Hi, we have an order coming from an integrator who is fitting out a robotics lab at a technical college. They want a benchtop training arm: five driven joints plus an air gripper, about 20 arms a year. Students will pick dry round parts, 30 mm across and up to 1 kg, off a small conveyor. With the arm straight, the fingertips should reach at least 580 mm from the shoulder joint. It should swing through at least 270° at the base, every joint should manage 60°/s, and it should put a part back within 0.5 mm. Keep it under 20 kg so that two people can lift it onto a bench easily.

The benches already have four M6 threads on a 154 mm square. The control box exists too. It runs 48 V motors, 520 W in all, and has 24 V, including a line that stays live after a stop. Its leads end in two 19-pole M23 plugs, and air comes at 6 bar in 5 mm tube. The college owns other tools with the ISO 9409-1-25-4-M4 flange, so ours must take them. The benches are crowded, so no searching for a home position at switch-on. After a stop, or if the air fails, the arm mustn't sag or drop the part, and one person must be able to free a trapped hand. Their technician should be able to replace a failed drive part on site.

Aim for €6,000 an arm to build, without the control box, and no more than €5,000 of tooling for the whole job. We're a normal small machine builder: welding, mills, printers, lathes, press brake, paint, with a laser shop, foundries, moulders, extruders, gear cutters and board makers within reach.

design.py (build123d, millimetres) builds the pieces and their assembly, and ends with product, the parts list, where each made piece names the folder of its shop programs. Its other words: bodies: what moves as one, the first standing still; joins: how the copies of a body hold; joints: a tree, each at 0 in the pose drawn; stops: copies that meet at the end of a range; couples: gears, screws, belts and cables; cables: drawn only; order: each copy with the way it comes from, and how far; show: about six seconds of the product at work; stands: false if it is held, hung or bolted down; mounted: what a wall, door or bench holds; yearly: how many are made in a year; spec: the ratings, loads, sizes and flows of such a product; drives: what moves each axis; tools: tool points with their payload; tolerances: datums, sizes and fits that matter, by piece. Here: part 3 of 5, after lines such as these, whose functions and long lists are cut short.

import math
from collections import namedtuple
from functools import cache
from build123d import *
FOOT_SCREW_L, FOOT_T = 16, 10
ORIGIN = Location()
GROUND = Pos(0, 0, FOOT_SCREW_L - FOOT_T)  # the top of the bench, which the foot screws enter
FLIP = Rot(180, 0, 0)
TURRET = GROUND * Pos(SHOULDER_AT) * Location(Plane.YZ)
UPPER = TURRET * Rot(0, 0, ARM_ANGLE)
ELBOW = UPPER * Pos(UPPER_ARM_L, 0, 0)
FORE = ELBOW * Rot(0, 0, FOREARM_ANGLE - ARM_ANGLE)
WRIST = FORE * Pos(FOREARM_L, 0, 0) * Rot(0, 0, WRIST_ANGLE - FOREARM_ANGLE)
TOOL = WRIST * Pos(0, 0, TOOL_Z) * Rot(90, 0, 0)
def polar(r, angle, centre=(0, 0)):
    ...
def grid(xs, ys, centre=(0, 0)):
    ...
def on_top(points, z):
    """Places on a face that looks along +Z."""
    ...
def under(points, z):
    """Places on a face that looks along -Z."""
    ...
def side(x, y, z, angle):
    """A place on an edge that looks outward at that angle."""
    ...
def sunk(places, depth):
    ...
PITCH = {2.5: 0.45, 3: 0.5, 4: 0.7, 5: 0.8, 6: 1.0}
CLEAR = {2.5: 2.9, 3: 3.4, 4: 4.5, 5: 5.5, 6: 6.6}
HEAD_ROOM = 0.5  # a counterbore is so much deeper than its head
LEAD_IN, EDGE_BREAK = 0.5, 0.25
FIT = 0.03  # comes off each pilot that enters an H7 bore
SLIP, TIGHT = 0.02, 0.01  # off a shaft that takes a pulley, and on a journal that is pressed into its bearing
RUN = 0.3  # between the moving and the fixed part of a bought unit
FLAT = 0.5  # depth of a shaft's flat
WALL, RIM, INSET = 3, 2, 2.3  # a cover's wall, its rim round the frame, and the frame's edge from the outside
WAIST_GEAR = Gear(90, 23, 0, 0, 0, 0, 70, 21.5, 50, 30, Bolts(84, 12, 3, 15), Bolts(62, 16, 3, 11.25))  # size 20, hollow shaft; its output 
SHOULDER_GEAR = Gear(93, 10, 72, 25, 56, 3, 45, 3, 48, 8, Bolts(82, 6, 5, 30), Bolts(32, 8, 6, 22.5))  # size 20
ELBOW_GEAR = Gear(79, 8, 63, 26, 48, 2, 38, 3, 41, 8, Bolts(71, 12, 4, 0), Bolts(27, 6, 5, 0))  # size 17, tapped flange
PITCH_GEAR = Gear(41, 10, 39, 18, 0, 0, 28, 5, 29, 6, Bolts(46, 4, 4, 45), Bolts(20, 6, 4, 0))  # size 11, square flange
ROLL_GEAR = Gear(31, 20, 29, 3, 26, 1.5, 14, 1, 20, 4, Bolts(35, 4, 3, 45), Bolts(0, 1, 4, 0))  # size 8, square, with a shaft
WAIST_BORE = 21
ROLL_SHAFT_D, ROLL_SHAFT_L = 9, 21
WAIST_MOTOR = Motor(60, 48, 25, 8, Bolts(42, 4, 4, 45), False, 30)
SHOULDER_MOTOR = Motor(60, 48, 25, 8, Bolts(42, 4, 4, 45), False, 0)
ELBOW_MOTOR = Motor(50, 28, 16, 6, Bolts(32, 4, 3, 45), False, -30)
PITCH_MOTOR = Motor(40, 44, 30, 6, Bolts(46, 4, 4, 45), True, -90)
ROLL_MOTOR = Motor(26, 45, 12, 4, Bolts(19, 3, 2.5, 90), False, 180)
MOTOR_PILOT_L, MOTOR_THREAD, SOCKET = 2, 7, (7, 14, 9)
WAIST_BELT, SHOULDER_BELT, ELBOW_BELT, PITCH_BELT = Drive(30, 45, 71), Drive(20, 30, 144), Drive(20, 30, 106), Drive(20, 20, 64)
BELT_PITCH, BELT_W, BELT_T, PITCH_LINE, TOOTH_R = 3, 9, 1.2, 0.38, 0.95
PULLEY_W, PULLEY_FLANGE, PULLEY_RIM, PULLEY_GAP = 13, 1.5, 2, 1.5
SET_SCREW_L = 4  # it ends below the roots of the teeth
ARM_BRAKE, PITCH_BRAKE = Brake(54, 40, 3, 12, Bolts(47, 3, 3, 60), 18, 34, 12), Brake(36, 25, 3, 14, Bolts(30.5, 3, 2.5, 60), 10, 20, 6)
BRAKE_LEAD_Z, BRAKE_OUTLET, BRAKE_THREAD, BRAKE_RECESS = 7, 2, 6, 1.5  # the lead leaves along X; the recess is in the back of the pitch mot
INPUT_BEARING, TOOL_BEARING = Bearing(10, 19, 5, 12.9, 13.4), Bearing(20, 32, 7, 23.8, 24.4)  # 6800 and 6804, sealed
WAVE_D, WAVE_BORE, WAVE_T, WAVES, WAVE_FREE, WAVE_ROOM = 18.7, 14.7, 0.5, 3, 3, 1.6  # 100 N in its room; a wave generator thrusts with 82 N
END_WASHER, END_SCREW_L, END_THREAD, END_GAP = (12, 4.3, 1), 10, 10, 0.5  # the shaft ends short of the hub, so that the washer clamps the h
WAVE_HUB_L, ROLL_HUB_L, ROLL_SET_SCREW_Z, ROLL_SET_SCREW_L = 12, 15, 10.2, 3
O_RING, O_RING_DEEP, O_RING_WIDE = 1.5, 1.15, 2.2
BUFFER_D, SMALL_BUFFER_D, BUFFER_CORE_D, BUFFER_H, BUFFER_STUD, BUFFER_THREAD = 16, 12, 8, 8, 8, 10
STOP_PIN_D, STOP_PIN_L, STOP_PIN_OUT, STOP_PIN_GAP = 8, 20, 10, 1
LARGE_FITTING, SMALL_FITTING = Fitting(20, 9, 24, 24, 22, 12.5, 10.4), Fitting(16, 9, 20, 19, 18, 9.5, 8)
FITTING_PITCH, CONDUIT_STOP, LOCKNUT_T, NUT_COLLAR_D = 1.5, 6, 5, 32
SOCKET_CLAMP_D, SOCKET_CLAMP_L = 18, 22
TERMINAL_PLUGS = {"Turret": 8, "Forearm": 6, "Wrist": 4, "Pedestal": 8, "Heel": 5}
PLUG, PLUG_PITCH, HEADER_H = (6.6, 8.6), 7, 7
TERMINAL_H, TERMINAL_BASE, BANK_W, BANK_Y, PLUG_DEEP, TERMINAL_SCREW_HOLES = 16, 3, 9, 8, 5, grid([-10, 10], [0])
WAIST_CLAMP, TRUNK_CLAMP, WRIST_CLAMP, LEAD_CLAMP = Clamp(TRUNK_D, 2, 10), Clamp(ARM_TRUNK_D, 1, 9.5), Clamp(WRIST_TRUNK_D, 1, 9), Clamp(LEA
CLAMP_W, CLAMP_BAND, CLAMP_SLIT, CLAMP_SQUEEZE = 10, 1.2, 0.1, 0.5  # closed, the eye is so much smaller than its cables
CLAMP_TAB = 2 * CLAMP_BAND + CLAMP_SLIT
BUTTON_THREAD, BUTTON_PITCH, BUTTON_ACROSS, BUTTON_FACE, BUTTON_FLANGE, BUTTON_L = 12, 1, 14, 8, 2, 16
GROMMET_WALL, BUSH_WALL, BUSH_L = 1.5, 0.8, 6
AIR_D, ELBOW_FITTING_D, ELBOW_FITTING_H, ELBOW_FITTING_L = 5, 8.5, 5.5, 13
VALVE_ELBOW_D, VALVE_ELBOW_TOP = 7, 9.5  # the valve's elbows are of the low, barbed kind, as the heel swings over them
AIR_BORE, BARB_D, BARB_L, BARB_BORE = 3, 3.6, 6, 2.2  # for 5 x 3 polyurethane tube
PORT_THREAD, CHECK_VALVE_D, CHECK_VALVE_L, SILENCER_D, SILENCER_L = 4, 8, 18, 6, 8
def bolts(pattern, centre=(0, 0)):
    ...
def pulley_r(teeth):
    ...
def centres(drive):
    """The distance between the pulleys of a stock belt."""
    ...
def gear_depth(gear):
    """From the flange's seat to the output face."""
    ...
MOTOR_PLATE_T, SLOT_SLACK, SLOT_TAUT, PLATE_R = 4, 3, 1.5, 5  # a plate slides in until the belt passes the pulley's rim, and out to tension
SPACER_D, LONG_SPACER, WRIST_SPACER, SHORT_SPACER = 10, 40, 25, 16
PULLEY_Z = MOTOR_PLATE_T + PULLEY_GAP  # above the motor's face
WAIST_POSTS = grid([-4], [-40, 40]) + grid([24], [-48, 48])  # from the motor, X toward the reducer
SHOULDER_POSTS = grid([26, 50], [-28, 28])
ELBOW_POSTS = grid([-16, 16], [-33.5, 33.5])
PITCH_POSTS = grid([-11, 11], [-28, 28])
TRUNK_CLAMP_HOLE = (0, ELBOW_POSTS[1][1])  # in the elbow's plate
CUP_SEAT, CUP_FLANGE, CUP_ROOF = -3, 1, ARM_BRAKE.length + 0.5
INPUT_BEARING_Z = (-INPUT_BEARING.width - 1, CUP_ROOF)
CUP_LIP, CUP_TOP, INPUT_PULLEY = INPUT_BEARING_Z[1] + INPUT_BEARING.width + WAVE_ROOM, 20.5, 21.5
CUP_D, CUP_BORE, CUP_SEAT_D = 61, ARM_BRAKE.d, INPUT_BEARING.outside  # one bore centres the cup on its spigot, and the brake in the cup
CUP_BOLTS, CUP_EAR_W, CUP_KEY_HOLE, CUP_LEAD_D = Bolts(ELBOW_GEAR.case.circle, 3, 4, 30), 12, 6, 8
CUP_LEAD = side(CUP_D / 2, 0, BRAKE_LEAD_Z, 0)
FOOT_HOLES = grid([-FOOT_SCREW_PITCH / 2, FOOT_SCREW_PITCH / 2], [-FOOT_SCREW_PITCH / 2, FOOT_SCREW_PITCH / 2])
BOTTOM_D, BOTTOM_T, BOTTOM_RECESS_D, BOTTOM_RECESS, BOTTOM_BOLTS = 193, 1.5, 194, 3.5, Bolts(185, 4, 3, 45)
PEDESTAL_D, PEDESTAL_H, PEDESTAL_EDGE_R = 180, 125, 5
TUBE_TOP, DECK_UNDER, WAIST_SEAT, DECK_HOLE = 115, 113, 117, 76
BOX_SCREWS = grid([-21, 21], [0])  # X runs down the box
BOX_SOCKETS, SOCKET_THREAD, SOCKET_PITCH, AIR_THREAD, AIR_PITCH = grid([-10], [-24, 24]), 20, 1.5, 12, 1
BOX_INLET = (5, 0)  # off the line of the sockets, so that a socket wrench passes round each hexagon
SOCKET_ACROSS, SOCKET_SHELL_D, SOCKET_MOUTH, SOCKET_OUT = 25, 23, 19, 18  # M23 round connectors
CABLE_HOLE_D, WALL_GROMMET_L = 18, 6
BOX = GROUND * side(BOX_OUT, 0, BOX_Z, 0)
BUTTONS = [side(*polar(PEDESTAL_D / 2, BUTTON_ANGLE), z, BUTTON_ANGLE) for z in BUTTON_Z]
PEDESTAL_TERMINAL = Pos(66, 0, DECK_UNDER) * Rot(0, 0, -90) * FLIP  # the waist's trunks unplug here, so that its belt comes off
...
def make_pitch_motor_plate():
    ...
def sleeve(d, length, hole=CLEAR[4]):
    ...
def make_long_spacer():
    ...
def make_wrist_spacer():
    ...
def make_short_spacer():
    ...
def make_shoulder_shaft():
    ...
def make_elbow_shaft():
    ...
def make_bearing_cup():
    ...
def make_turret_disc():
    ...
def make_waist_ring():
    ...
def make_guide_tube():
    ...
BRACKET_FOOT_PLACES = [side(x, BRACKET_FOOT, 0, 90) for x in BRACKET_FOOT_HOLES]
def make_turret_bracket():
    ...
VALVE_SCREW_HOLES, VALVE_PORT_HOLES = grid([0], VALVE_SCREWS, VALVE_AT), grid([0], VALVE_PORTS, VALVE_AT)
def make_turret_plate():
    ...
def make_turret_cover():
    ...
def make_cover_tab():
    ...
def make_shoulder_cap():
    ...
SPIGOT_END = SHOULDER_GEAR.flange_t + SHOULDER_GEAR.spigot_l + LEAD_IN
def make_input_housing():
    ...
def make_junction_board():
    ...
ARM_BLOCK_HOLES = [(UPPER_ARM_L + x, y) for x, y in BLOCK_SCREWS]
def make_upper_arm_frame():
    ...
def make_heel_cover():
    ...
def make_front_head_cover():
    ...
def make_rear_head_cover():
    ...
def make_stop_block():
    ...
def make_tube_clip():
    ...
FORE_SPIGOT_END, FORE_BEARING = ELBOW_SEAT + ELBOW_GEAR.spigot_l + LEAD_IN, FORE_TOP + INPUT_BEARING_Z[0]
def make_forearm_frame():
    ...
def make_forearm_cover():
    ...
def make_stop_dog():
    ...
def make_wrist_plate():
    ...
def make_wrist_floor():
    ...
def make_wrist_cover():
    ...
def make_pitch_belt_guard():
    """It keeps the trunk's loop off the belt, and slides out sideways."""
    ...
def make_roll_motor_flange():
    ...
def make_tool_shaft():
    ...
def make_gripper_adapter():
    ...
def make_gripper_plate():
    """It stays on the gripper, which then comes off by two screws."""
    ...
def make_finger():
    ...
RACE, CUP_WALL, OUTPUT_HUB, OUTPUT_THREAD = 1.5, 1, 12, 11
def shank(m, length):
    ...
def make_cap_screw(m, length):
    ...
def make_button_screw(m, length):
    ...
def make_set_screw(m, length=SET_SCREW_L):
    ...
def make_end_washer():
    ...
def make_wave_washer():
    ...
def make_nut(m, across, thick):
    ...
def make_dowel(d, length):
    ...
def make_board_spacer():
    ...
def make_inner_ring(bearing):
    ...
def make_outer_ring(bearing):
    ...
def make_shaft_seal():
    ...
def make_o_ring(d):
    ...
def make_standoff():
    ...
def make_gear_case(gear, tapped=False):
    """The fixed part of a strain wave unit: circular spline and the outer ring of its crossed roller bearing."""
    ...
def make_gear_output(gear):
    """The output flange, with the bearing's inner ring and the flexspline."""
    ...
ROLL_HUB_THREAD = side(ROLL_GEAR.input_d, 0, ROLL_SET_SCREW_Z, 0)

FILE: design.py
def make_wave_generator(gear):
    """The input of a strain wave unit: a hub for the maker's shaft, or a shaft of its own with a flat for the pulley."""
    own_shaft = {WAIST_GEAR: (1 - gear_depth(gear), WAIST_PULLEY + PULLEY_W), PITCH_GEAR: (-2, PITCH_PULLEY + PULLEY_W)}
    with BuildPart() as p:
        rod(gear.cup_d - 2 * (CUP_WALL + RUN), gear.flange_t - 8, gear.flange_t - 1)
        if gear in own_shaft:
            start, end = own_shaft[gear]
            rod(gear.input_d - SLIP, start, end)
            flat(gear.input_d, end - PULLEY_W, end)
            if gear is WAIST_GEAR:
                bore(WAIST_BORE, start, end)
        else:
            start = gear.flange_t - WAVE_HUB_L
            end = start + (ROLL_HUB_L if gear is ROLL_GEAR else WAVE_HUB_L)
            rod(2 * gear.input_d, start, end)
            pocket(d_shape(gear.input_d + FIT), start, end)
            lead_ins(on_top(CENTRE, end), gear.input_d + FIT, 0.3)
            if gear is ROLL_GEAR:
                holes([ROLL_HUB_THREAD], 2.5, gear.input_d)
    return p.part


def motor_socket(motor):
    """The middle of the keyed socket's outer face."""
    return side(*polar(motor.d / 2 + SOCKET[0], motor.socket), -10, motor.socket)


PITCH_BRAKE_THREADS = [PITCH_BRAKE_AT * place for place in on_top(bolts(PITCH_BRAKE.bolts), 0)]


def make_motor_case(motor):
    with BuildPart() as p:
        if motor.square:
            slab(rounded_box(motor.d, motor.d, SQUARE_R), -motor.length, 0)
        else:
            turned([(0, 0), (motor.d, 0, LEAD_IN), (motor.d, -motor.length, 1.5), (0, -motor.length)])
        turned([(0, MOTOR_PILOT_L), (motor.pilot_d - FIT, MOTOR_PILOT_L, 0.3), (motor.pilot_d - FIT, 0), (0, 0)])
        with Locations(motor_socket(motor)):
            Box(SOCKET[2], SOCKET[1], SOCKET[0] + 2, align=(Align.CENTER, Align.CENTER, Align.MAX))
        bore(motor.d / 2 + 2 * RUN, 8 - motor.length - RUN, -8 + RUN)
        bore(motor.shaft_d + 2 * RUN, 3 - motor.length, MOTOR_PILOT_L)
        bore(motor.bolts.m, -MOTOR_THREAD, 0, bolts(motor.bolts))
        if motor is PITCH_MOTOR:
            seats(under(CENTRE, -motor.length), PITCH_BRAKE.d, BRAKE_RECESS)
            bore(motor.shaft_d + 2 * RUN, -motor.length, 0)
            holes(PITCH_BRAKE_THREADS, PITCH_BRAKE.bolts.m, BRAKE_THREAD)
    return p.part


def make_motor_rotor(motor):
    end, tail = PULLEY_Z + PULLEY_W, BRAKE_RECESS + 1 - PITCH_BRAKE.length if motor is PITCH_MOTOR else 4
    with BuildPart() as p:
        rod(motor.d / 2, 8 - motor.length, -8)
        turned([(0, end), (motor.shaft_d, end, 0.3), (motor.shaft_d, tail - motor.length), (0, tail - motor.length)])
        flat(motor.shaft_d, MOTOR_PILOT_L + 2, end)
        if motor is PITCH_MOTOR:
            flat(motor.shaft_d, tail - motor.length, BRAKE_RECESS - motor.length)
    return p.part


def make_pulley(teeth, shaft_d):
    r = pulley_r(teeth)
    with BuildPart() as p:
        with BuildSketch(Plane.XY.offset(PULLEY_FLANGE)):
            Circle(r)
            with PolarLocations(r - 0.25, teeth):
                Circle(TOOTH_R, mode=Mode.SUBTRACT)
        extrude(amount=PULLEY_W - 2 * PULLEY_FLANGE)
        rod(2 * (r + PULLEY_RIM), 0, PULLEY_FLANGE)
        rod(2 * (r + PULLEY_RIM), PULLEY_W - PULLEY_FLANGE, PULLEY_W)
        bore(shaft_d, 0, PULLEY_W)
        lead_ins(under(CENTRE, 0) + on_top(CENTRE, PULLEY_W), shaft_d, 0.3)
        holes([side(r, 0, PULLEY_W / 2, 0)], 3, r - shaft_d / 2 + 1)
    return p.part


def make_belt(drive):
    """Drawn by its back, in the motor's frame."""
    big, small, distance = pulley_r(drive.gear_teeth), pulley_r(drive.motor_teeth), centres(drive)
    low = PULLEY_Z + (PULLEY_W - BELT_W) / 2
    with BuildPart() as p:
        slab(Pos(distance, 0) * belt_line(big + BELT_T, small + BELT_T, distance), low, low + BELT_W)
        pocket(Pos(distance, 0) * belt_line(big, small, distance), low, low + BELT_W)
    return p.part


def make_brake_body(brake):
    with BuildPart() as p:
        rod(brake.d - FIT, 0, brake.flange)
        rod(brake.coil_d, 0, brake.length)
        bore(brake.hub_d + 2 * RUN, 0, brake.length)
        bore(brake.disc_d + 2 * RUN, 2 - RUN, 4 + RUN)
        bore(CLEAR[brake.bolts.m], 0, brake.flange, bolts(brake.bolts))
        rod(6, brake.flange, brake.length - 2, [(brake.coil_d / 2 + BRAKE_OUTLET, 0)])
    return p.part


def make_brake_disc(brake):
    with BuildPart() as p:
        rod(brake.hub_d, 1, brake.length - 1)
        rod(brake.disc_d, 2, 4)
        pocket(d_shape(brake.bore), 0, brake.length)
    return p.part


def make_buffer_core():
    with BuildPart() as p:
        shank(5, BUFFER_STUD)
        rod(BUFFER_CORE_D, 0, BUFFER_H)
        pocket(hexagon(4), BUFFER_H - 3, BUFFER_H)
    return p.part


def make_buffer(d):
    return sleeve(d, BUFFER_H, BUFFER_CORE_D)


def make_fitting(f):
    with BuildPart() as p:
        rod(f.thread, -f.thread_l, 0)
        slab(hexagon(f.across), 0, 3.5)
        turned([(0, f.length), (f.d - 1, f.length, -2.5), (f.d - 1, 8), (f.d - 3, 7), (f.d - 3, 3.5), (0, 3.5)])
        bore(f.bore, -f.thread_l, f.length)
        bore(f.seat, CONDUIT_STOP, f.length)
        with Locations((0, 0, 9)):
            with PolarLocations(f.d / 2, 10):
                Cylinder(1.1, f.length, align=(Align.CENTER, Align.CENTER, Align.MIN), mode=Mode.SUBTRACT)  # grip flutes
    return p.part


def make_grommet(hole, length, wall=GROMMET_WALL):
    inside, rim = hole - 2 * wall, hole + 2
    with BuildPart() as p:
        turned([(inside, 1, -0.6), (rim, 1, 0.3), (rim, 0), (hole, 0), (hole, -length, 0.3), (inside, -length)])
    return p.part


def clamp_eye(clamp, k=0):
    """The middle of a clamp's cable: its Y and Z."""
    return (clamp.out, CLAMP_BAND + (k + 0.5) * clamp.cable - CLAMP_SQUEEZE / 2)


def make_cable_clamp(clamp):
    """A P-clip, as its screw has drawn its two legs together."""
    wide, high = clamp.cable - CLAMP_SQUEEZE, clamp.count * clamp.cable - CLAMP_SQUEEZE
    with BuildPart() as p:
        with BuildSketch(Plane.YZ):
            strip(-CLAMP_W / 2, clamp.out, 0, CLAMP_TAB)
            with Locations((clamp.out, CLAMP_BAND + high / 2)):
                RectangleRounded(wide + 2 * CLAMP_BAND, high + 2 * CLAMP_BAND, 0.48 * wide + CLAMP_BAND)
                RectangleRounded(wide, high, 0.48 * wide, mode=Mode.SUBTRACT)
            strip(-CLAMP_W / 2, clamp.out, CLAMP_BAND, CLAMP_BAND + CLAMP_SLIT, mode=Mode.SUBTRACT)
        extrude(amount=CLAMP_W / 2, both=True)
        bore(CLEAR[4], 0, CLAMP_TAB)
    return p.part


def make_finger_pad():
    with BuildPart() as p:
        Box(*PAD, align=(Align.CENTER, Align.CENTER, Align.MAX))
        bevel(PAD[0] / 2, -PAD[2], PAD_BEVEL, PAD[1])
    return p.part

def make_panel_socket():
    with BuildPart() as p:
        rod(SOCKET_CLAMP_D, -SOCKET_CLAMP_L, -8)  # the clamp that grips its cables
        rod(SOCKET_THREAD, -8, 0)
        slab(hexagon(SOCKET_ACROSS), 0, 4)
        rod(SOCKET_SHELL_D, 4, SOCKET_OUT)
        bore(SOCKET_MOUTH, 6, SOCKET_OUT)
        with Locations((SOCKET_MOUTH / 2, 0, 6)):
            Box(2, 2, SOCKET_OUT - 6, align=(Align.CENTER, Align.CENTER, Align.MIN))  # key
    return p.part


def make_air_inlet():
    with BuildPart() as p:
        rod(AIR_THREAD, -12, 0)
        slab(hexagon(14), 0, 5)
        rod(11, 5, 12)
        bore(AIR_D + 0.2, -12, 12)
    return p.part


def make_air_elbow():
    with BuildPart() as p:
        rod(5, -4, 0)
        slab(hexagon(7), 0, 1)
        rod(ELBOW_FITTING_D - 1, 1, ELBOW_FITTING_H + 4)
        with Locations((0, 0, ELBOW_FITTING_H)):
            Cylinder(ELBOW_FITTING_D / 2 - 0.5, ELBOW_FITTING_L, rotation=(0, 90, 0), align=(Align.CENTER, Align.CENTER, Align.MIN))
        holes([side(ELBOW_FITTING_L, 0, ELBOW_FITTING_H, 0)], AIR_D + 0.1, 8)
        holes([side(ELBOW_FITTING_L, 0, ELBOW_FITTING_H, 0)], VALVE_BORE, ELBOW_FITTING_L)
        bore(VALVE_BORE - 0.3, -4, ELBOW_FITTING_H + 0.5)
    return p.part


def make_valve_elbow():
    """The tube is pushed over the barb, up to the shoulder."""
    outlet, upright = side(0, 0, ELBOW_FITTING_H, 0), (Align.CENTER, Align.CENTER, Align.MIN)
    with BuildPart() as p:
        rod(5, -PORT_THREAD, 0)
        slab(hexagon(VALVE_ELBOW_D + 1), 0, 2)
        rod(VALVE_ELBOW_D, 2, VALVE_ELBOW_TOP)
        with Locations(outlet):
            Cylinder(AIR_D / 2, ELBOW_FITTING_L - BARB_L, align=upright)
            Cylinder(AIR_BORE / 2, ELBOW_FITTING_L, align=upright)
        with Locations(lifted(outlet, ELBOW_FITTING_L - BARB_L / 2)):
            Cone(BARB_D / 2, AIR_BORE / 2, BARB_L / 2, align=upright)
        holes([lifted(outlet, ELBOW_FITTING_L)], BARB_BORE, ELBOW_FITTING_L)
        bore(VALVE_BORE, -PORT_THREAD, ELBOW_FITTING_H + VALVE_BORE / 2)
    return p.part


VALVE_TOP_PORTS = under(grid([0], [VALVE_INLET, *VALVE_EXHAUSTS]), -VALVE[2])


def make_valve():
    with BuildPart() as p:
        slab(rounded_box(*VALVE[:2], 1), -VALVE[2], 0)
        bore(CLEAR[3], -VALVE[2], 0, grid([0], VALVE_SCREWS))
        bore(VALVE_BORE, -6, 0, grid([0], VALVE_PORTS))
        holes(VALVE_TOP_PORTS, 5, PORT_THREAD + 1)
        holes(VALVE_TOP_PORTS, VALVE_BORE, 10)
    return p.part


def make_check_valve():
    with BuildPart() as p:
        rod(5, -PORT_THREAD, 0)
        slab(hexagon(CHECK_VALVE_D), 0, 4)
        rod(CHECK_VALVE_D - 0.5, 4, CHECK_VALVE_L)
        bore(AIR_D + 0.1, CHECK_VALVE_L - 8, CHECK_VALVE_L)
        bore(VALVE_BORE, -PORT_THREAD, CHECK_VALVE_L)
    return p.part


def make_silencer():
    with BuildPart() as p:
        rod(5, -PORT_THREAD, 0)
        slab(hexagon(SILENCER_D + 1), 0, 2)
        rod(SILENCER_D, 2, SILENCER_L)
        bore(VALVE_BORE, -PORT_THREAD, SILENCER_L)  # the pores of its cap
    return p.part


def make_release_button():
    """Its face lies flush in its flange, so that it isn't pressed by chance."""
    with BuildPart() as p:
        rod(BUTTON_THREAD - 2, -BUTTON_L, 0)
        rod(BUTTON_THREAD, -BUTTON_L / 2, 0)
        slab(hexagon(BUTTON_ACROSS), 0, BUTTON_FLANGE)
        bore(BUTTON_FACE + 2 * RUN, 0, BUTTON_FLANGE)
        rod(BUTTON_FACE, 0, BUTTON_FLANGE)
    return p.part


def make_terminal_block(link):
    """With its plugs in."""
    plugs = TERMINAL_PLUGS[link]
    with BuildPart() as p:
        Box(plugs * PLUG_PITCH - 1, 2 * BANK_Y, TERMINAL_BASE, align=(Align.CENTER, Align.CENTER, Align.MIN))
        for y in (-BANK_Y, BANK_Y):
            slab(Pos(0, y) * rounded_box(plugs * PLUG_PITCH + 1, BANK_W, 0.5), 0, HEADER_H)
        with GridLocations(PLUG_PITCH, 2 * BANK_Y, plugs, 2):
            Box(*PLUG, TERMINAL_H, align=(Align.CENTER, Align.CENTER, Align.MIN))
        bore(CLEAR[3], 0, TERMINAL_BASE, TERMINAL_SCREW_HOLES)
    return p.part


def make_earth_lug():
    with BuildPart() as p:
        rod(8, 0, LUG_T)
        with Locations((8, 0, 0)):
            Box(10, 3.5, LUG_T, align=(Align.CENTER, Align.CENTER, Align.MIN))
        with Locations((11, 0, 0)):
            Box(6, 3.5, 3.5, align=(Align.CENTER, Align.CENTER, Align.MIN))
        bore(4.3, 0, LUG_T)
    return p.part


GRIPPER_THREADS = under(bolts(GRIPPER_BOLTS), GRIPPER_TOP)
GRIPPER_AIR = [side(0, GRIPPER[1] / 2, z, 90) for z in GRIPPER_PORTS]


def make_gripper_body():
    with BuildPart() as p:
        slab(rounded_box(*GRIPPER, GRIPPER_R), GRIPPER_TOP, GRIPPER_END)
        with Locations(*on_top(grid([-GRIPPER[0] / 2, GRIPPER[0] / 2], [-SENSOR_SLOT[2], SENSOR_SLOT[2]]), GRIPPER_TOP)):
            Box(2 * SENSOR_SLOT[1], SENSOR_SLOT[0], GRIPPER_END - GRIPPER_TOP, align=(Align.CENTER, Align.CENTER, Align.MIN), mode=Mode.SUBTRACT)
        bore(GRIPPER_RECESS_D, GRIPPER_TOP, GRIPPER_TOP + GRIPPER_RECESS)
        holes(GRIPPER_THREADS, GRIPPER_BOLTS.m, GRIPPER_THREAD)
        holes(GRIPPER_AIR, 5, 5.5)
        holes(GRIPPER_SIDE_HOLES, GRIPPER_SIDE_HOLE_D, GRIPPER[1])
    return p.part


def jaw_foot(room, travel):
    """The T-shaped foot of a jaw, or with room and travel its way in the rail."""
    with BuildPart() as p:
        for across, z0, z1 in ((JAW_FOOT[1], GRIPPER_END + 2, GRIPPER_END + 2 + JAW_FOOT[2]), (JAW_FOOT[1] - 3, GRIPPER_END + 2, RAIL_END + 0.2)):
            with Locations((JAW_X - travel / 2, 0, (z0 + z1) / 2)):
                Box(JAW_FOOT[0] + travel, across + 2 * room, z1 - z0 + 2 * room)
    return p.part


def make_gripper_rail():
    with BuildPart() as p:
        slab(rounded_box(*RAIL, 1), GRIPPER_END, RAIL_END)
        with PolarLocations(0, 2):
            add(jaw_foot(0.04, JAW_STROKE), mode=Mode.SUBTRACT)
    return p.part


JAW_THREADS = [side(JAW_X + JAW[0] / 2, 0, z, 0) for z in JAW_HOLES]


def make_jaw():
    with BuildPart() as p:
        add(jaw_foot(0, 0))
        with Locations((JAW_X, 0, RAIL_END + 0.2)):
            Box(*JAW, JAW_END - RAIL_END - 0.2, align=(Align.CENTER, Align.CENTER, Align.MIN))
        holes(JAW_THREADS, JAW_M, JAW[0])
    return p.part


# ================================================================ Where the copies stand
def within(frame, places):
    return [frame * place for place in places]


def lifted(frame, z):
    return frame * Pos(0, 0, z)


def motor_screws(drive, motor):
    return within(drive, on_top(bolts(motor.bolts), MOTOR_PLATE_T))


def inside_wall(place):
    return lifted(place, -WALL - LOCKNUT_T)


SHOULDER_OUT = lifted(UPPER, TURRET_SEAT) * FLIP
ELBOW_OUT = lifted(ELBOW, FORE_FACE)
PITCH_OUT = FORE * Pos(*WRIST_AT, WRIST_SEAT) * FLIP
ROLL_OUT = ROLL_IN * Rot(0, 0, -90)  # its flat faces the set screw

MOTOR_PULLEYS = [lifted(drive, PULLEY_Z) for drive in (WAIST_DRIVE, SHOULDER_DRIVE, ELBOW_DRIVE, PITCH_DRIVE)]
GEAR_PULLEYS = [lifted(WAIST_IN, WAIST_PULLEY), lifted(SHOULDER_IN, SHOULDER_PULLEY), lifted(FORE, ELBOW_PULLEY), lifted(PITCH_IN, PITCH_PULLEY)]
PULLEY_SHAFTS = [motor.shaft_d for motor in (WAIST_MOTOR, SHOULDER_MOTOR, ELBOW_MOTOR, PITCH_MOTOR)] + [WAIST_GEAR.input_d, SHOULDER_GEAR.input_d - SLIP, ELBOW_GEAR.input_d - SLIP, PITCH_GEAR.input_d]
PULLEY_SCREWS = [pulley * side(d / 2 - FLAT + SET_SCREW_L, 0, PULLEY_W / 2, 0) for pulley, d in zip(MOTOR_PULLEYS + GEAR_PULLEYS, PULLEY_SHAFTS)]
STANDOFFS = within(WAIST_DRIVE, under(WAIST_POSTS, MOTOR_PLATE_T + LONG_SPACER))
CLAMP_POSTS = within(TURRET, under([CLAMP_POST, TRUNK_POST], TURRET_SEAT)) + within(GROUND, under([PEDESTAL_POST], DECK_UNDER))
LONG_SPACERS = within(SHOULDER_DRIVE, on_top(SHOULDER_POSTS, -LONG_SPACER)) + CLAMP_POSTS
SHORT_SPACERS = within(ELBOW_DRIVE, on_top(ELBOW_POSTS, -SHORT_SPACER)) + within(FORE, on_top([FORE_POST], FORE_TOP))
CLAMP_SCREWS = [lifted(post, LONG_SPACER + CLAMP_TAB) for post in CLAMP_POSTS]
WAIST_CLAMPS = [CLAMP_SCREWS[0] * Rot(0, 0, CLAMP_ANGLE) * FLIP, lifted(CLAMP_POSTS[2], LONG_SPACER) * Rot(0, 0, -PEDESTAL_CLAMP_ANGLE)]
TRUNK_CLAMPS = [lifted(CLAMP_POSTS[1], LONG_SPACER) * Rot(0, 0, TRUNK_CLAMP_ANGLE), UPPER * Pos(*RIB_CLAMP_HOLES[0], ARM_RIB_TOP), UPPER * Pos(*RIB_CLAMP_HOLES[1], ARM_RIB_TOP) * Rot(0, 0, 180),
                ELBOW_DRIVE * Pos(*TRUNK_CLAMP_HOLE, MOTOR_PLATE_T) * Rot(0, 0, 180)]
WRIST_CLAMPS = [lifted(SHORT_SPACERS[-1], SHORT_SPACER) * Rot(0, 0, 180), WRIST * FLOOR_CLAMP]
LEAD_CLAMP_PLACE = FORE * Pos(*LEAD_CLAMP_AT, FORE_TOP)
INPUTS = [lifted(SHOULDER_IN, SHOULDER_BRAKE), lifted(FORE, FORE_TOP)]
INPUT_BEARINGS = [lifted(stage, z) for stage in INPUTS for z in INPUT_BEARING_Z]
WAVE_WASHERS = [lifted(stage, CUP_LIP - WAVE_ROOM) for stage in INPUTS]
END_WASHERS = [lifted(frame, gear.flange_t - WAVE_HUB_L) * FLIP for frame, gear in ((SHOULDER_IN, SHOULDER_GEAR), (ELBOW_IN, ELBOW_GEAR))]
ROLL_SET_SCREW = ROLL_IN * side(ROLL_MOTOR.shaft_d / 2 - FLAT + ROLL_SET_SCREW_L, 0, ROLL_SET_SCREW_Z, 0)
SEALS = [lifted(SHOULDER_IN, SPIGOT_END), lifted(FORE, FORE_SPIGOT_END)]
BRAKES = [INPUTS[0] * Rot(0, 0, SHOULDER_CUP_ANGLE), INPUTS[1], PITCH_DRIVE * PITCH_BRAKE_AT]
CUPS = BRAKES[:2]
TOOL_BEARING_AT = lifted(TOOL, FLOOR_Z[1] - TOOL_BEARING.width)

STOP_PINS = [GROUND * Pos(*WAIST_PIN, DISC_UNDER - STOP_PIN_OUT), UPPER * Pos(*SHOULDER_PIN, ARM_FACE - STOP_PIN_OUT), WRIST * Pos(*PITCH_PIN, WRIST_BACK + STOP_PIN_OUT - STOP_PIN_L)]
DOG = FORE * Rot(0, 0, DOG_ANGLE) * Pos(DOG_R, 0, FORE_FACE) * FLIP
BUFFERS = within(GROUND, on_top(WAIST_BUFFERS, PEDESTAL_H)) + within(TURRET, on_top(SHOULDER_BUFFERS, TURRET_BACK))
SMALL_BUFFERS = within(ELBOW, on_top([BLOCK_BUFFER], ARM_RIB_TOP)) + within(UPPER, on_top([RIB_BUFFER], ARM_RIB_TOP)) + within(FORE, under(PITCH_BUFFERS, WRIST_RECESS))

LARGE_FITTINGS = within(TURRET, under([TURRET_FITTING], TURRET_SIDE)) + within(UPPER, under(ARM_FITTINGS, ARM_FACE)) + within(FORE, under([FORE_FITTING], FORE_FACE))
SMALL_FITTINGS = [FORE * FORE_TOP_FITTING, WRIST * WRIST_FITTING]
TERMINALS = dict(zip(TERMINAL_PLUGS, (TURRET * TURRET_TERMINAL, FORE * FORE_TERMINAL, WRIST * WRIST_TERMINAL, GROUND * PEDESTAL_TERMINAL, UPPER * HEEL_TERMINAL)))
BOARD_PLACE = TURRET * TAIL * Pos(*BOARD_AT, TAIL_FLOOR - BOARD_SPACER) * FLIP
VALVE_PLACE = TURRET * Pos(*VALVE_AT, TURRET_SEAT)
CHECK_VALVE, *SILENCERS = within(VALVE_PLACE, VALVE_TOP_PORTS)
TUBE_CLIPS = [UPPER * ARM_CLIP, UPPER * HEEL_CLIP, TURRET * TAIL_CLIP]
GUIDE_BUSHES = within(GROUND, under(CENTRE, GUIDE_Z[0]) + on_top(CENTRE, DISC_TOP))
VALVE_ELBOWS = [TURRET * place * Rot(0, 0, 180) for place in on_top(VALVE_PORT_HOLES, TURRET_BACK)]
AIR_ELBOWS = [TOOL * place * Rot(0, 0, -90) for place in GRIPPER_AIR]
BOTTOM = lifted(GROUND, BOTTOM_RECESS - BOTTOM_T)
CAP = lifted(TURRET, TURRET_SIDE) * FLIP
TAB = GROUND * Pos(*TAB_AT, DISC_TOP)
EARTH_LUG = UPPER * Pos(*EARTH_STUD, ARM_FLOOR)

BRACKET_FOOT_SCREWS = [bracket * place for bracket in BRACKETS for place in BRACKET_FOOT_PLACES]
TURRET_COVER_SCREWS = within(TURRET, TURRET_RIM) + [lifted(TAB, TAB_T)]
ARM_COVER_SCREWS = within(UPPER, HEEL_COVER_RIM + HEAD_COVER_RIM + HEAD_COVER_NOSE)
FORE_COVER_SCREWS = within(FORE, FORE_RIM)
WRIST_COVER_SCREWS = within(WRIST, WRIST_PLATE_RIM + WRIST_FLOOR_RIM)
TERMINAL_SCREWS = [block * place for block in TERMINALS.values() for place in on_top(TERMINAL_SCREW_HOLES, TERMINAL_BASE)]
GRIPPER_SCREWS = within(TOOL, ADAPTER_SCREWS)
FINGER_SCREWS = [finger * place for finger in FINGERS for place in on_top(FINGER_HOLES, FINGER_T)]
HUB_SCREW = lifted(TOOL * HUB_SET_SCREW, (ROLL_SHAFT_D - TOOL_BEARING.bore) / 2 + HUB_FLAT - FLAT + SET_SCREW_L)
PADS = [finger * Pos(PAD_X, 0, VEE_DEEP) * Rot(-sense * VEE_SLOPE, 0, 0) * Pos(0, sense * PAD_OUT) for sense in (1, -1) for finger in FINGERS]
WALL_GROMMETS = within(GROUND, TUBE_CABLE_HOLES)


def brake_screws(k, brake):
    return within(BRAKES[k], on_top(bolts(brake.bolts), brake.flange))


def counterbored(frame, places, m):
    return within(frame, sunk(places, m + HEAD_ROOM))


if __name__ == "__main__":
    cap_screw, button_screw = cache(make_cap_screw), cache(make_button_screw)
    long_spacer, short_spacer, wrist_spacer, board_spacer = make_long_spacer(), make_short_spacer(), make_wrist_spacer(), make_board_spacer()
    bracket, finger, pad, jaw = make_turret_bracket(), make_finger(), make_finger_pad(), make_jaw()
    buffer_core, wall_grommet = make_buffer_core(), make_grommet(CABLE_HOLE_D, WALL_GROMMET_L)
    inner_ring, outer_ring, set_screw = make_inner_ring(INPUT_BEARING), make_outer_ring(INPUT_BEARING), make_set_screw(3)
    stop_pin, large_jacket, small_jacket, standoff = make_dowel(STOP_PIN_D, STOP_PIN_L), make_buffer(BUFFER_D), make_buffer(SMALL_BUFFER_D), make_standoff()
    cup, seal, brake_body, brake_disc = make_bearing_cup(), make_shaft_seal(), make_brake_body(ARM_BRAKE), make_brake_disc(ARM_BRAKE)
    grommet, bush = make_grommet(CUP_LEAD_D, (CUP_D - CUP_BORE) / 2), make_grommet(GUIDE_BORE, BUSH_L, BUSH_WALL)
    large_fitting, small_fitting, small_locknut = make_fitting(LARGE_FITTING), make_fitting(SMALL_FITTING), make_nut(SMALL_FITTING.thread, SMALL_FITTING.across, LOCKNUT_T)
    socket, air_elbow, valve_elbow, silencer, tube_clip = make_panel_socket(), make_air_elbow(), make_valve_elbow(), make_silencer(), make_tube_clip()
    wave_washer, end_washer, release_button = make_wave_washer(), make_end_washer(), make_release_button()
    waist_clamp, trunk_clamp, wrist_clamp = (make_cable_clamp(clamp) for clamp in (WAIST_CLAMP, TRUNK_CLAMP, WRIST_CLAMP))
    assembly = Compound(children=[
        GROUND * make_foot(),  # Foot-1
        GROUND * make_pedestal_tube(),  # Pedestal tube-1
        GROUND * make_top_plate(),  # Top plate-1
        *[place * button_screw(6, FOOT_SCREW_L) for place in within(GROUND, on_top(FOOT_HOLES, FOOT_T))],  # Foot screw
        BOTTOM * make_bottom_cover(),  # Bottom cover-1
        *[place * button_screw(3, 6) for place in within(BOTTOM, under(bolts(BOTTOM_BOLTS), 0))],  # Bottom screw
        *[place * wall_grommet for place in WALL_GROMMETS],  # Wall grommet
        BOX * make_connector_box(),  # Connector box-1
        BOX * make_connector_plate(),  # Connector plate-1
        *[place * cap_screw(4, 50) for place in within(BOX, on_top(BOX_SCREWS, MOTOR_PLATE_T))],  # Box screw
        BOX * Pos(*BOX_SOCKETS[0], MOTOR_PLATE_T) * socket,  # Power socket-1
        BOX * Pos(*BOX_SOCKETS[1], MOTOR_PLATE_T) * socket,  # Signal socket-1
        BOX * Pos(*BOX_INLET, MOTOR_PLATE_T) * make_air_inlet(),  # Air inlet-1
        *[place * release_button for place in within(GROUND, BUTTONS)],  # Release button
        TERMINALS["Pedestal"] * make_terminal_block("Pedestal"),  # Pedestal terminal block-1

        WAIST_IN * make_gear_case(WAIST_GEAR),  # Waist reducer case-1
        WAIST_IN * make_gear_output(WAIST_GEAR),  # Waist reducer output-1
        WAIST_IN * make_wave_generator(WAIST_GEAR),  # Waist wave generator-1
        *[place * cap_screw(3, 30) for place in within(WAIST_IN, on_top(bolts(WAIST_GEAR.case), WAIST_GEAR.flange_t))],  # Waist case screw
        WAIST_DRIVE * make_waist_motor_plate(),  # Waist motor plate-1
        WAIST_DRIVE * make_motor_case(WAIST_MOTOR),  # Waist motor-1
        WAIST_DRIVE * make_motor_rotor(WAIST_MOTOR),  # Waist rotor-1
        *[place * button_screw(4, 10) for place in motor_screws(WAIST_DRIVE, WAIST_MOTOR)],  # Waist motor screw
        *[place * standoff for place in STANDOFFS],  # Standoff
        *[place * cap_screw(4, 12) for place in within(WAIST_DRIVE, under(WAIST_POSTS, 0))],  # Waist post screw
        MOTOR_PULLEYS[0] * make_pulley(WAIST_BELT.motor_teeth, WAIST_MOTOR.shaft_d),  # Waist motor pulley-1
        GEAR_PULLEYS[0] * make_pulley(WAIST_BELT.gear_teeth, WAIST_GEAR.input_d),  # Waist input pulley-1
        WAIST_DRIVE * make_belt(WAIST_BELT),  # Waist belt-1

        GROUND * make_turret_disc(),  # Turret disc-1
        *[place * cap_screw(3, 25) for place in counterbored(GROUND, on_top(bolts(WAIST_GEAR.output), DISC_TOP), 3)],  # Waist output screw
        GROUND * make_guide_tube(),  # Guide tube-1
        *[place * bush for place in GUIDE_BUSHES],  # Guide bush
        GROUND * make_waist_ring(),  # Waist ring-1
        *[place * button_screw(3, 8) for place in within(GROUND, RING_SCREWS)],  # Ring screw
        *[place * bracket for place in BRACKETS],  # Turret bracket
        *[place * cap_screw(6, 25) for place in BRACKET_FOOT_SCREWS],  # Bracket foot screw
        *[place * cap_screw(6, 20) for place in counterbored(TURRET, on_top(BRACKET_PLATE_HOLES, TURRET_BACK), 6)],  # Bracket post screw
        GROUND * Pos(*DOWEL_IN_DISC, DISC_TOP - DOWEL_L / 2) * make_dowel(DOWEL_D, DOWEL_L),  # Turret dowel-1
        TURRET * make_turret_plate(),  # Turret plate-1
        TURRET * make_turret_cover(),  # Turret cover-1
        TAB * make_cover_tab(),  # Cover tab-1
        *[place * button_screw(3, 8) for place in TURRET_COVER_SCREWS],  # Turret cover screw
        CAP * make_shoulder_cap(),  # Shoulder cap-1
        *[place * button_screw(3, 8) for place in within(CAP, under(bolts(CAP_BOLTS), -WALL))],  # Shoulder cap screw
        BOARD_PLACE * make_junction_board(),  # Junction board-1
        *[place * board_spacer for place in within(BOARD_PLACE, on_top(BOARD_HOLES, -BOARD_SPACER))],  # Board spacer
        *[place * button_screw(3, 12) for place in within(BOARD_PLACE, on_top(BOARD_HOLES, BOARD_T))],  # Board screw
        TERMINALS["Turret"] * make_terminal_block("Turret"),  # Turret terminal block-1
        VALVE_PLACE * make_valve(),  # Gripper valve-1

        CHECK_VALVE * make_check_valve(),  # Check valve-1
        *[place * silencer for place in SILENCERS],  # Silencer
        *[place * cap_screw(3, 25) for place in within(VALVE_PLACE, under(grid([0], VALVE_SCREWS), -VALVE[2]))],  # Valve screw

        SHOULDER_IN * make_gear_case(SHOULDER_GEAR),  # Shoulder reducer case-1
        SHOULDER_OUT * make_gear_output(SHOULDER_GEAR),  # Shoulder reducer output-1
        SHOULDER_IN * make_wave_generator(SHOULDER_GEAR),  # Shoulder wave generator-1
        lifted(SHOULDER_IN, SHOULDER_GEAR.flange_t + O_RING_DEEP / 2) * make_o_ring(SHOULDER_GEAR.spigot_d),  # Shoulder O-ring-1
        SHOULDER_IN * make_input_housing(),  # Input housing-1
        *[place * cap_screw(5, 35) for place in within(SHOULDER_IN, on_top(bolts(SHOULDER_GEAR.case), HOUSING_FLANGE))],  # Shoulder case screw
        SHOULDER_IN * make_shoulder_shaft(),  # Shoulder shaft-1
        BRAKES[0] * brake_body,  # Shoulder brake-1
        INPUTS[0] * brake_disc,  # Shoulder brake disc-1
        *[place * cap_screw(3, 8) for place in brake_screws(0, ARM_BRAKE)],  # Shoulder brake screw
        *[place * cap_screw(4, 12) for place in within(CUPS[0], on_top(bolts(CUP_BOLTS), CUP_FLANGE))],  # Shoulder cup screw
        SHOULDER_DRIVE * make_shoulder_motor_plate(),  # Shoulder motor plate-1
        SHOULDER_DRIVE * make_motor_case(SHOULDER_MOTOR),  # Shoulder motor-1
        SHOULDER_DRIVE * make_motor_rotor(SHOULDER_MOTOR),  # Shoulder rotor-1
        *[place * button_screw(4, 10) for place in motor_screws(SHOULDER_DRIVE, SHOULDER_MOTOR)],  # Shoulder motor screw
        *[place * cap_screw(4, 50) for place in within(SHOULDER_DRIVE, on_top(SHOULDER_POSTS, MOTOR_PLATE_T))],  # Shoulder post screw
        MOTOR_PULLEYS[1] * make_pulley(SHOULDER_BELT.motor_teeth, SHOULDER_MOTOR.shaft_d),  # Shoulder motor pulley-1
        GEAR_PULLEYS[1] * make_pulley(SHOULDER_BELT.gear_teeth, SHOULDER_GEAR.input_d),  # Shoulder input pulley-1
        SHOULDER_DRIVE * make_belt(SHOULDER_BELT),  # Shoulder belt-1

        UPPER * make_upper_arm_frame(),  # Upper arm frame-1
        *[place * cap_screw(6, 20) for place in within(UPPER, on_top(bolts(SHOULDER_GEAR.output), ARM_HUB))],  # Shoulder output screw
        UPPER * make_heel_cover(),  # Heel cover-1
        UPPER * make_front_head_cover(),  # Front head cover-1
        UPPER * make_rear_head_cover(),  # Rear head cover-1
        *[place * button_screw(3, 8) for place in ARM_COVER_SCREWS],  # Arm cover screw
        *[place * tube_clip for place in TUBE_CLIPS],  # Tube clip
        *[lifted(place, WALL) * button_screw(3, 10) for place in TUBE_CLIPS],  # Clip screw
        ELBOW * make_stop_block(),  # Stop block-1
        *[place * cap_screw(4, 12) for place in counterbored(UPPER, under(ARM_BLOCK_HOLES, ARM_FACE), 4)],  # Block screw
        *[place * cap_screw(4, 12) for place in counterbored(UPPER, under([EARTH_STUD], ARM_FACE), 4)],  # Earth stud
        EARTH_LUG * make_earth_lug(),  # Earth lug-1
        lifted(EARTH_LUG, LUG_T) * make_nut(4, 7, 3.2),  # Earth nut-1
        TERMINALS["Heel"] * make_terminal_block("Heel"),  # Heel terminal block-1
        *[lifted(place, CLAMP_TAB) * cap_screw(4, 12) for place in TRUNK_CLAMPS[1:3]],  # Arm clamp screw

        ELBOW_IN * make_gear_case(ELBOW_GEAR, tapped=True),  # Elbow reducer case-1
        ELBOW_OUT * make_gear_output(ELBOW_GEAR),  # Elbow reducer output-1
        ELBOW_IN * make_wave_generator(ELBOW_GEAR),  # Elbow wave generator-1
        *[place * cap_screw(5, 20) for place in counterbored(UPPER, under(bolts(ELBOW_GEAR.output, ELBOW_AT), ARM_FACE), 5)],  # Elbow output screw
        lifted(FORE, ELBOW_SEAT + O_RING_DEEP / 2) * make_o_ring(ELBOW_O_RING),  # Elbow O-ring-1
        *[place * cap_screw(4, 16) for place in within(FORE, on_top(ELBOW_CASE_HOLES, FORE_CUP_SEAT))],  # Elbow case screw
        ELBOW_IN * make_elbow_shaft(),  # Elbow shaft-1
        BRAKES[1] * brake_body,  # Elbow brake-1
        INPUTS[1] * brake_disc,  # Elbow brake disc-1
        *[place * cap_screw(3, 8) for place in brake_screws(1, ARM_BRAKE)],  # Elbow brake screw
        *[place * cap_screw(4, 20) for place in within(CUPS[1], on_top(bolts(CUP_BOLTS), CUP_FLANGE))],  # Elbow cup screw
        DOG * make_stop_dog(),  # Stop dog-1
        *[place * cap_screw(4, 12) for place in within(DOG, on_top(DOG_HOLES, DOG_FOOT))],  # Dog screw
        ELBOW_DRIVE * make_elbow_motor_plate(),  # Elbow motor plate-1
        ELBOW_DRIVE * make_motor_case(ELBOW_MOTOR),  # Elbow motor-1
        ELBOW_DRIVE * make_motor_rotor(ELBOW_MOTOR),  # Elbow rotor-1
        *[place * button_screw(3, 10) for place in motor_screws(ELBOW_DRIVE, ELBOW_MOTOR)],  # Elbow motor screw
        *[place * short_spacer for place in SHORT_SPACERS],  # Short spacer
        *[place * cap_screw(4, 30) for place in within(ELBOW_DRIVE, on_top(ELBOW_POSTS, MOTOR_PLATE_T))],  # Elbow post screw
        MOTOR_PULLEYS[2] * make_pulley(ELBOW_BELT.motor_teeth, ELBOW_MOTOR.shaft_d),  # Elbow motor pulley-1
        GEAR_PULLEYS[2] * make_pulley(ELBOW_BELT.gear_teeth, ELBOW_GEAR.input_d),  # Elbow input pulley-1
        ELBOW_DRIVE * make_belt(ELBOW_BELT),  # Elbow belt-1
        TERMINALS["Forearm"] * make_terminal_block("Forearm"),  # Forearm terminal block-1
        LEAD_CLAMP_PLACE * make_cable_clamp(LEAD_CLAMP),  # Lead clamp-1
        *[lifted(place, CLAMP_TAB) * cap_screw(4, 8) for place in (TRUNK_CLAMPS[3], LEAD_CLAMP_PLACE)],  # Forearm clamp screw
        lifted(WRIST_CLAMPS[0], CLAMP_TAB) * cap_screw(4, 25),  # Forearm post screw-1
        FORE * make_forearm_frame(),  # Forearm frame-1
        FORE * make_forearm_cover(),  # Forearm cover-1
        *[place * button_screw(3, 8) for place in FORE_COVER_SCREWS],  # Forearm cover screw

        PITCH_IN * make_gear_case(PITCH_GEAR),  # Pitch reducer case-1
        PITCH_OUT * make_gear_output(PITCH_GEAR),  # Pitch reducer output-1
        PITCH_IN * make_wave_generator(PITCH_GEAR),  # Pitch wave generator-1
        *[place * cap_screw(4, 16) for place in within(PITCH_IN, on_top(bolts(PITCH_GEAR.case), PITCH_GEAR.flange_t))],  # Pitch case screw
        *[place * cap_screw(4, 16) for place in within(FORE, on_top(bolts(PITCH_GEAR.output, WRIST_AT), FORE_TOP))],  # Pitch output screw
        PITCH_DRIVE * make_pitch_motor_plate(),  # Pitch motor plate-1
        PITCH_DRIVE * make_motor_case(PITCH_MOTOR),  # Pitch motor-1
        PITCH_DRIVE * make_motor_rotor(PITCH_MOTOR),  # Pitch rotor-1
        BRAKES[2] * make_brake_body(PITCH_BRAKE),  # Pitch brake-1
        PITCH_DRIVE * PITCH_BRAKE_SEAT * make_brake_disc(PITCH_BRAKE),  # Pitch brake disc-1
        *[place * cap_screw(2.5, 8) for place in brake_screws(2, PITCH_BRAKE)],  # Pitch brake screw
        *[place * button_screw(4, 10) for place in motor_screws(PITCH_DRIVE, PITCH_MOTOR)],  # Pitch motor screw
        *[place * wrist_spacer for place in within(PITCH_DRIVE, on_top(PITCH_POSTS, MOTOR_PLATE_T))],  # Wrist spacer
        *[place * cap_screw(4, 35) for place in within(PITCH_DRIVE, under(PITCH_POSTS, 0))],  # Pitch post screw
        MOTOR_PULLEYS[3] * make_pulley(PITCH_BELT.motor_teeth, PITCH_MOTOR.shaft_d),  # Pitch motor pulley-1
        GEAR_PULLEYS[3] * make_pulley(PITCH_BELT.gear_teeth, PITCH_GEAR.input_d),  # Pitch input pulley-1
        PITCH_DRIVE * make_belt(PITCH_BELT),  # Pitch belt-1
        TERMINALS["Wrist"] * make_terminal_block("Wrist"),  # Wrist terminal block-1
        WRIST * make_pitch_belt_guard(),  # Pitch belt guard-1
        *[place * button_screw(3, 10) for place in within(WRIST, under(HOOD_SCREWS, WRIST_SEAT - WALL))],  # Guard screw
        lifted(WRIST_CLAMPS[1], CLAMP_TAB) * cap_screw(4, 12),  # Wrist clamp screw-1
        WRIST * make_wrist_plate(),  # Wrist plate-1
        TOOL * make_wrist_floor(),  # Wrist floor-1
        *[place * cap_screw(4, 12) for place in counterbored(WRIST, on_top(FLOOR_SCREWS, WRIST_BACK), 4)],  # Floor screw
        WRIST * make_wrist_cover(),  # Wrist cover-1
        *[place * button_screw(3, 8) for place in WRIST_COVER_SCREWS],  # Wrist cover screw

        ROLL_IN * make_gear_case(ROLL_GEAR),  # Roll reducer case-1
        ROLL_OUT * make_gear_output(ROLL_GEAR),  # Roll reducer output-1
        ROLL_IN * make_wave_generator(ROLL_GEAR),  # Roll wave generator-1
        ROLL_SET_SCREW * make_set_screw(2.5, ROLL_SET_SCREW_L),  # Roll set screw-1
        ROLL_DRIVE * make_roll_motor_flange(),  # Roll motor flange-1
        ROLL_DRIVE * make_motor_case(ROLL_MOTOR),  # Roll motor-1
        ROLL_DRIVE * make_motor_rotor(ROLL_MOTOR),  # Roll rotor-1
        *[place * cap_screw(2.5, 8) for place in within(ROLL_DRIVE, on_top(bolts(ROLL_MOTOR.bolts), ROLL_FLANGE_WEB))],  # Roll motor screw
        *[place * cap_screw(3, 35) for place in within(ROLL_DRIVE, under(bolts(ROLL_GEAR.case), 0))],  # Roll case screw
        TOOL_BEARING_AT * make_outer_ring(TOOL_BEARING),  # Tool bearing outer ring-1
        TOOL_BEARING_AT * make_inner_ring(TOOL_BEARING),  # Tool bearing inner ring-1
        TOOL * make_tool_shaft(),  # Tool shaft-1
        lifted(TOOL, END_SCREW_SEAT) * cap_screw(4, 20),  # Tool end screw-1
        HUB_SCREW * make_set_screw(4),  # Tool set screw-1
        TOOL * Pos(*FLANGE_PIN, FLANGE_FACE - FLANGE_PIN_L / 2) * make_dowel(FLANGE_PIN_D, FLANGE_PIN_L),  # Flange dowel-1
        TOOL * make_gripper_adapter(),  # Gripper adapter-1
        *[place * cap_screw(4, 8) for place in counterbored(TOOL, on_top(bolts(FLANGE_BOLTS), ADAPTER_FLOOR), 4)],  # Adapter screw
        TOOL * make_gripper_plate(),  # Gripper plate-1
        *[place * cap_screw(5, 12) for place in within(TOOL, under(bolts(GRIPPER_BOLTS), GRIPPER_SCREW_SEAT))],  # Gripper plate screw
        TOOL * make_gripper_body(),  # Gripper body-1
        TOOL * make_gripper_rail(),  # Gripper rail-1
        *[place * jaw for place in JAWS],  # Gripper jaw
        *[place * button_screw(3, 8) for place in GRIPPER_SCREWS],  # Gripper screw
        *[place * finger for place in FINGERS],  # Finger
        *[place * pad for place in PADS],  # Finger pad
        *[place * button_screw(JAW_M, 12) for place in FINGER_SCREWS],  # Finger screw

        *[place * long_spacer for place in LONG_SPACERS],  # Long spacer
        *[place * waist_clamp for place in WAIST_CLAMPS],  # Cable clamp
        *[place * trunk_clamp for place in TRUNK_CLAMPS],  # Trunk clamp
        *[place * wrist_clamp for place in WRIST_CLAMPS],  # Wrist clamp
        *[place * cap_screw(4, 50) for place in CLAMP_SCREWS],  # Clamp screw
        *[place * set_screw for place in PULLEY_SCREWS],  # Pulley set screw
        *[place * cup for place in CUPS],  # Bearing cup
        *[place * CUP_LEAD * grommet for place in CUPS],  # Grommet
        *[place * seal for place in SEALS],  # Shaft seal
        *[place * outer_ring for place in INPUT_BEARINGS],  # Input bearing outer ring
        *[place * inner_ring for place in INPUT_BEARINGS],  # Input bearing inner ring
        *[place * wave_washer for place in WAVE_WASHERS],  # Wave washer
        *[place * end_washer for place in END_WASHERS],  # End washer
        *[lifted(place, END_WASHER[2]) * cap_screw(4, END_SCREW_L) for place in END_WASHERS],  # End screw
        *[place * stop_pin for place in STOP_PINS],  # Stop pin
        *[place * large_jacket for place in BUFFERS],  # Buffer
        *[place * buffer_core for place in BUFFERS],  # Buffer core
        *[place * small_jacket for place in SMALL_BUFFERS],  # Small buffer
        *[place * buffer_core for place in SMALL_BUFFERS],  # Small buffer core
        *[place * large_fitting for place in LARGE_FITTINGS],  # Large conduit fitting
        inside_wall(LARGE_FITTINGS[0]) * make_nut(LARGE_FITTING.thread, LARGE_FITTING.across, LOCKNUT_T),  # Large locknut-1
        *[place * small_fitting for place in SMALL_FITTINGS],  # Small conduit fitting
        *[inside_wall(place) * small_locknut for place in SMALL_FITTINGS],  # Small locknut
        *[place * button_screw(3, 8) for place in TERMINAL_SCREWS],  # Terminal screw
        *[place * valve_elbow for place in VALVE_ELBOWS],  # Valve elbow
        *[place * air_elbow for place in AIR_ELBOWS],  # Air elbow
    ])


# ================================================================ The product
YELLOW, ALUMINIUM = "#f5b800 paint", "aluminium 6061-T6"
GEAR_RATIO, ROLL_RATIO, JAW_FORCE, AIR_BAR = 100, 50, 50, 6


def xyz(vector):
    return [round(value, 3) + 0 for value in vector]


def spot(frame, x=0.0, y=0.0, z=0.0):
    return xyz((frame * Pos(x, y, z)).position)


def way(frame, x=0, y=0, z=1):
    return [round(value, 6) + 0 for value in (frame * Pos(x, y, z)).position - frame.position]


def one(*names):
    return [f"{name}-1" for name in names]


def copies(name, last, first=1):
    return [f"{name}-{k}" for k in range(first, last + 1)]


def made(name, material=ALUMINIUM, finish="aluminium", **more):
    return {name: {"folder": name.lower().replace(" ", "_"), "material": material, "finish": finish, **more}}


def stock(size, *names):
    return {name: {"bought": size, **({"finish": "zinc steel"} if size.startswith(("ISO4762", "ISO7380")) else {})} for name in names}


def bought(name, what, finish, material, grams, threads=(), **more):
    return {name: {"bought": what, "finish": finish, "material": material, "grams": grams, **({"threads": list(threads)} if threads else {}), **more}}


def thread(places, d, length, pitch=None, male=False):
    return [{"male": male, "d": d, "pitch": pitch or PITCH[d], "from": spot(place), "to": spot(place, z=-length)} for place in places]


def reducer(axis, gear, what, grams, case_threads=(), hub_threads=()):
    face = -gear_depth(gear) - (ROLL_SHAFT_L if gear is ROLL_GEAR else 0)
    return {**bought(f"{axis} reducer case", what, "steel", "alloy steel 42CrMo4", grams[0], case_threads),
            **bought(f"{axis} reducer output", what, "steel", "alloy steel 42CrMo4", grams[1], thread(under(bolts(gear.output), face), gear.output.m, OUTPUT_THREAD)),
            **bought(f"{axis} wave generator", what, "steel", "alloy steel 42CrMo4", grams[2], hub_threads)}


def servo(axis, motor, what, grams, back_threads=()):
    what += ", with a 17-bit multi-turn absolute encoder (no battery, RS-485) and a keyed socket"
    return {**bought(f"{axis} motor", what, "black paint", ALUMINIUM, grams[0], [*thread(on_top(bolts(motor.bolts), 0), motor.bolts.m, MOTOR_THREAD), *back_threads]),
            **bought(f"{axis} rotor", what, "steel", "steel C45", grams[1])}


def pulley(name, teeth, shaft_d, grams):
    r = pulley_r(teeth)
    return bought(name, f"timing pulley HTD 3M, {teeth} teeth, flanged, bore {shaft_d}", "aluminium", ALUMINIUM, grams, thread([side(r, 0, PULLEY_W / 2, 0)], 3, r - shaft_d / 2))


def belt_drive(axis, drive, motor, gear, grams):
    return {**pulley(f"{axis} motor pulley", drive.motor_teeth, motor.shaft_d, grams[0]), **pulley(f"{axis} input pulley", drive.gear_teeth, gear.input_d, grams[1]),
            **bought(f"{axis} belt", f"timing belt HTD {drive.belt_teeth * BELT_PITCH}-3M-{BELT_W}", "black rubber", "rubber CR", grams[2])}


def brake(axis, size, rating, grams):
    what = f"spring-applied brake {rating}, D-bore {size.bore}"
    return {**bought(f"{axis} brake", what, "zinc steel", "mild steel S235", grams[0]), **bought(f"{axis} brake disc", what, "steel", "steel C45", grams[1])}


def stop_buffer(name, d, grams):
    what = f"stop pin M5, steel in a urethane jacket {d} x {BUFFER_H}"
    return {**bought(name, what, "black rubber", "TPU", grams), **bought(f"{name} core", what, "blackened steel", "alloy steel 42CrMo4", 4, thread([ORIGIN], 5, BUFFER_STUD, male=True))}


def terminal_block(link, plugs):
    what = f"pluggable terminal block, {plugs} ways in and out, with coded and latching crimp plugs 7 x 9: 4 poles of 8 A, or 10 of 2 A"
    return bought(f"{link} terminal block", what, "green plastic", "PA6", 4 * plugs)


def cable_clamp(name, clamp):
    return bought(name, f"nylon P-clip M4, which closes to {clamp.cable - CLAMP_SQUEEZE:g} x {clamp.count * clamp.cable - CLAMP_SQUEEZE:g}", "black plastic", "PA6", clamp.count)


def conduit_fitting(size, f, grams):
    return {**bought(f"{size} conduit fitting", f"nylon conduit gland M{f.thread} x {FITTING_PITCH}", "white plastic", "PA6", grams, thread([ORIGIN], f.thread, f.thread_l, FITTING_PITCH, True)),
            **bought(f"{size} locknut", f"nylon locknut M{f.thread} x {FITTING_PITCH}", "white plastic", "PA6", 2, thread([ORIGIN * FLIP], f.thread, LOCKNUT_T, FITTING_PITCH))}


def panel_socket(name, what):
    return bought(name, what, "nickel", "brass C360", 45, thread([ORIGIN], SOCKET_THREAD, 8, SOCKET_PITCH, True))


GRIPPER_UNIT = "parallel gripper with a double-acting air cylinder, 20 bore, 10 stroke"
PIECES = {
    **made("Foot", "mild steel S235", YELLOW), **made("Pedestal tube", "mild steel S235", YELLOW),
    **made("Top plate", "mild steel S235", YELLOW),
    **made("Bottom cover"), **made("Connector box", "PETG", "black plastic"), **made("Connector plate", finish="black paint"),
    **made("Waist motor plate"), **made("Shoulder motor plate"), **made("Elbow motor plate"), **made("Pitch motor plate"),
    **made("Long spacer"), **made("Short spacer"), **made("Wrist spacer"),
    **made("Turret disc", finish=YELLOW), **made("Guide tube"), **made("Waist ring", finish="polished aluminium"), **made("Turret bracket"), **made("Turret plate", finish=YELLOW),
    **made("Turret cover", "PETG", YELLOW), **made("Cover tab", "steel DC01", YELLOW), **made("Shoulder cap", finish=YELLOW), **made("Junction board", "FR4", "green"),
    **made("Input housing"), **made("Shoulder shaft", "alloy steel 42CrMo4", "blackened steel"),
    **made("Upper arm frame", finish=YELLOW), **made("Heel cover", "PETG", YELLOW), **made("Front head cover", "PETG", YELLOW), **made("Rear head cover", "PETG", YELLOW),
    **made("Tube clip", "PETG", "black plastic"),
    **made("Stop block"),
    **made("Bearing cup"), **made("Elbow shaft", "alloy steel 42CrMo4", "blackened steel"), **made("Stop dog", "steel C45", "blackened steel"),
    **made("Forearm frame", finish=YELLOW), **made("Forearm cover", "PETG", YELLOW),
    **made("Wrist plate", finish=YELLOW), **made("Wrist cover", "PETG", YELLOW), **made("Roll motor flange"),
    **made("Wrist floor", finish=YELLOW), **made("Pitch belt guard", "PETG", "black plastic"),
    **made("Tool shaft", "stainless steel 303", "stainless steel"), **made("Gripper adapter", finish=YELLOW), **made("Gripper plate"), **made("Finger"),

    **reducer("Waist", WAIST_GEAR, "strain wave reducer, size 20, 100:1, hollow shaft, sealed, with crossed roller bearing", (720, 400, 260)),
    **reducer("Shoulder", SHOULDER_GEAR, "strain wave reducer, size 20, 100:1, with crossed roller bearing", (600, 290, 90)),
    **reducer("Elbow", ELBOW_GEAR, "strain wave reducer, size 17, 100:1, with crossed roller bearing", (420, 200, 60),
              thread(on_top(bolts(ELBOW_GEAR.case), ELBOW_GEAR.flange_t), ELBOW_GEAR.case.m, ELBOW_GEAR.flange_t)),
    **reducer("Pitch", PITCH_GEAR, "strain wave reducer, size 11, 100:1, sealed, with input shaft and output bearing", (85, 55, 25)),
    **reducer("Roll", ROLL_GEAR, "strain wave reducer, size 8, 50:1, with output shaft and bearing", (60, 30, 10), hub_threads=thread([ROLL_HUB_THREAD], 2.5, ROLL_GEAR.input_d / 2 + FLAT)),
    # The seals of the waist's hollow shaft take 0.4 of the 0.81 N m that its motor and belt give, which leaves 28 N m at the joint.
    **servo("Waist", WAIST_MOTOR, "flat brushless servo motor 48 V 200 W, 0.54 N m", (400, 150)),
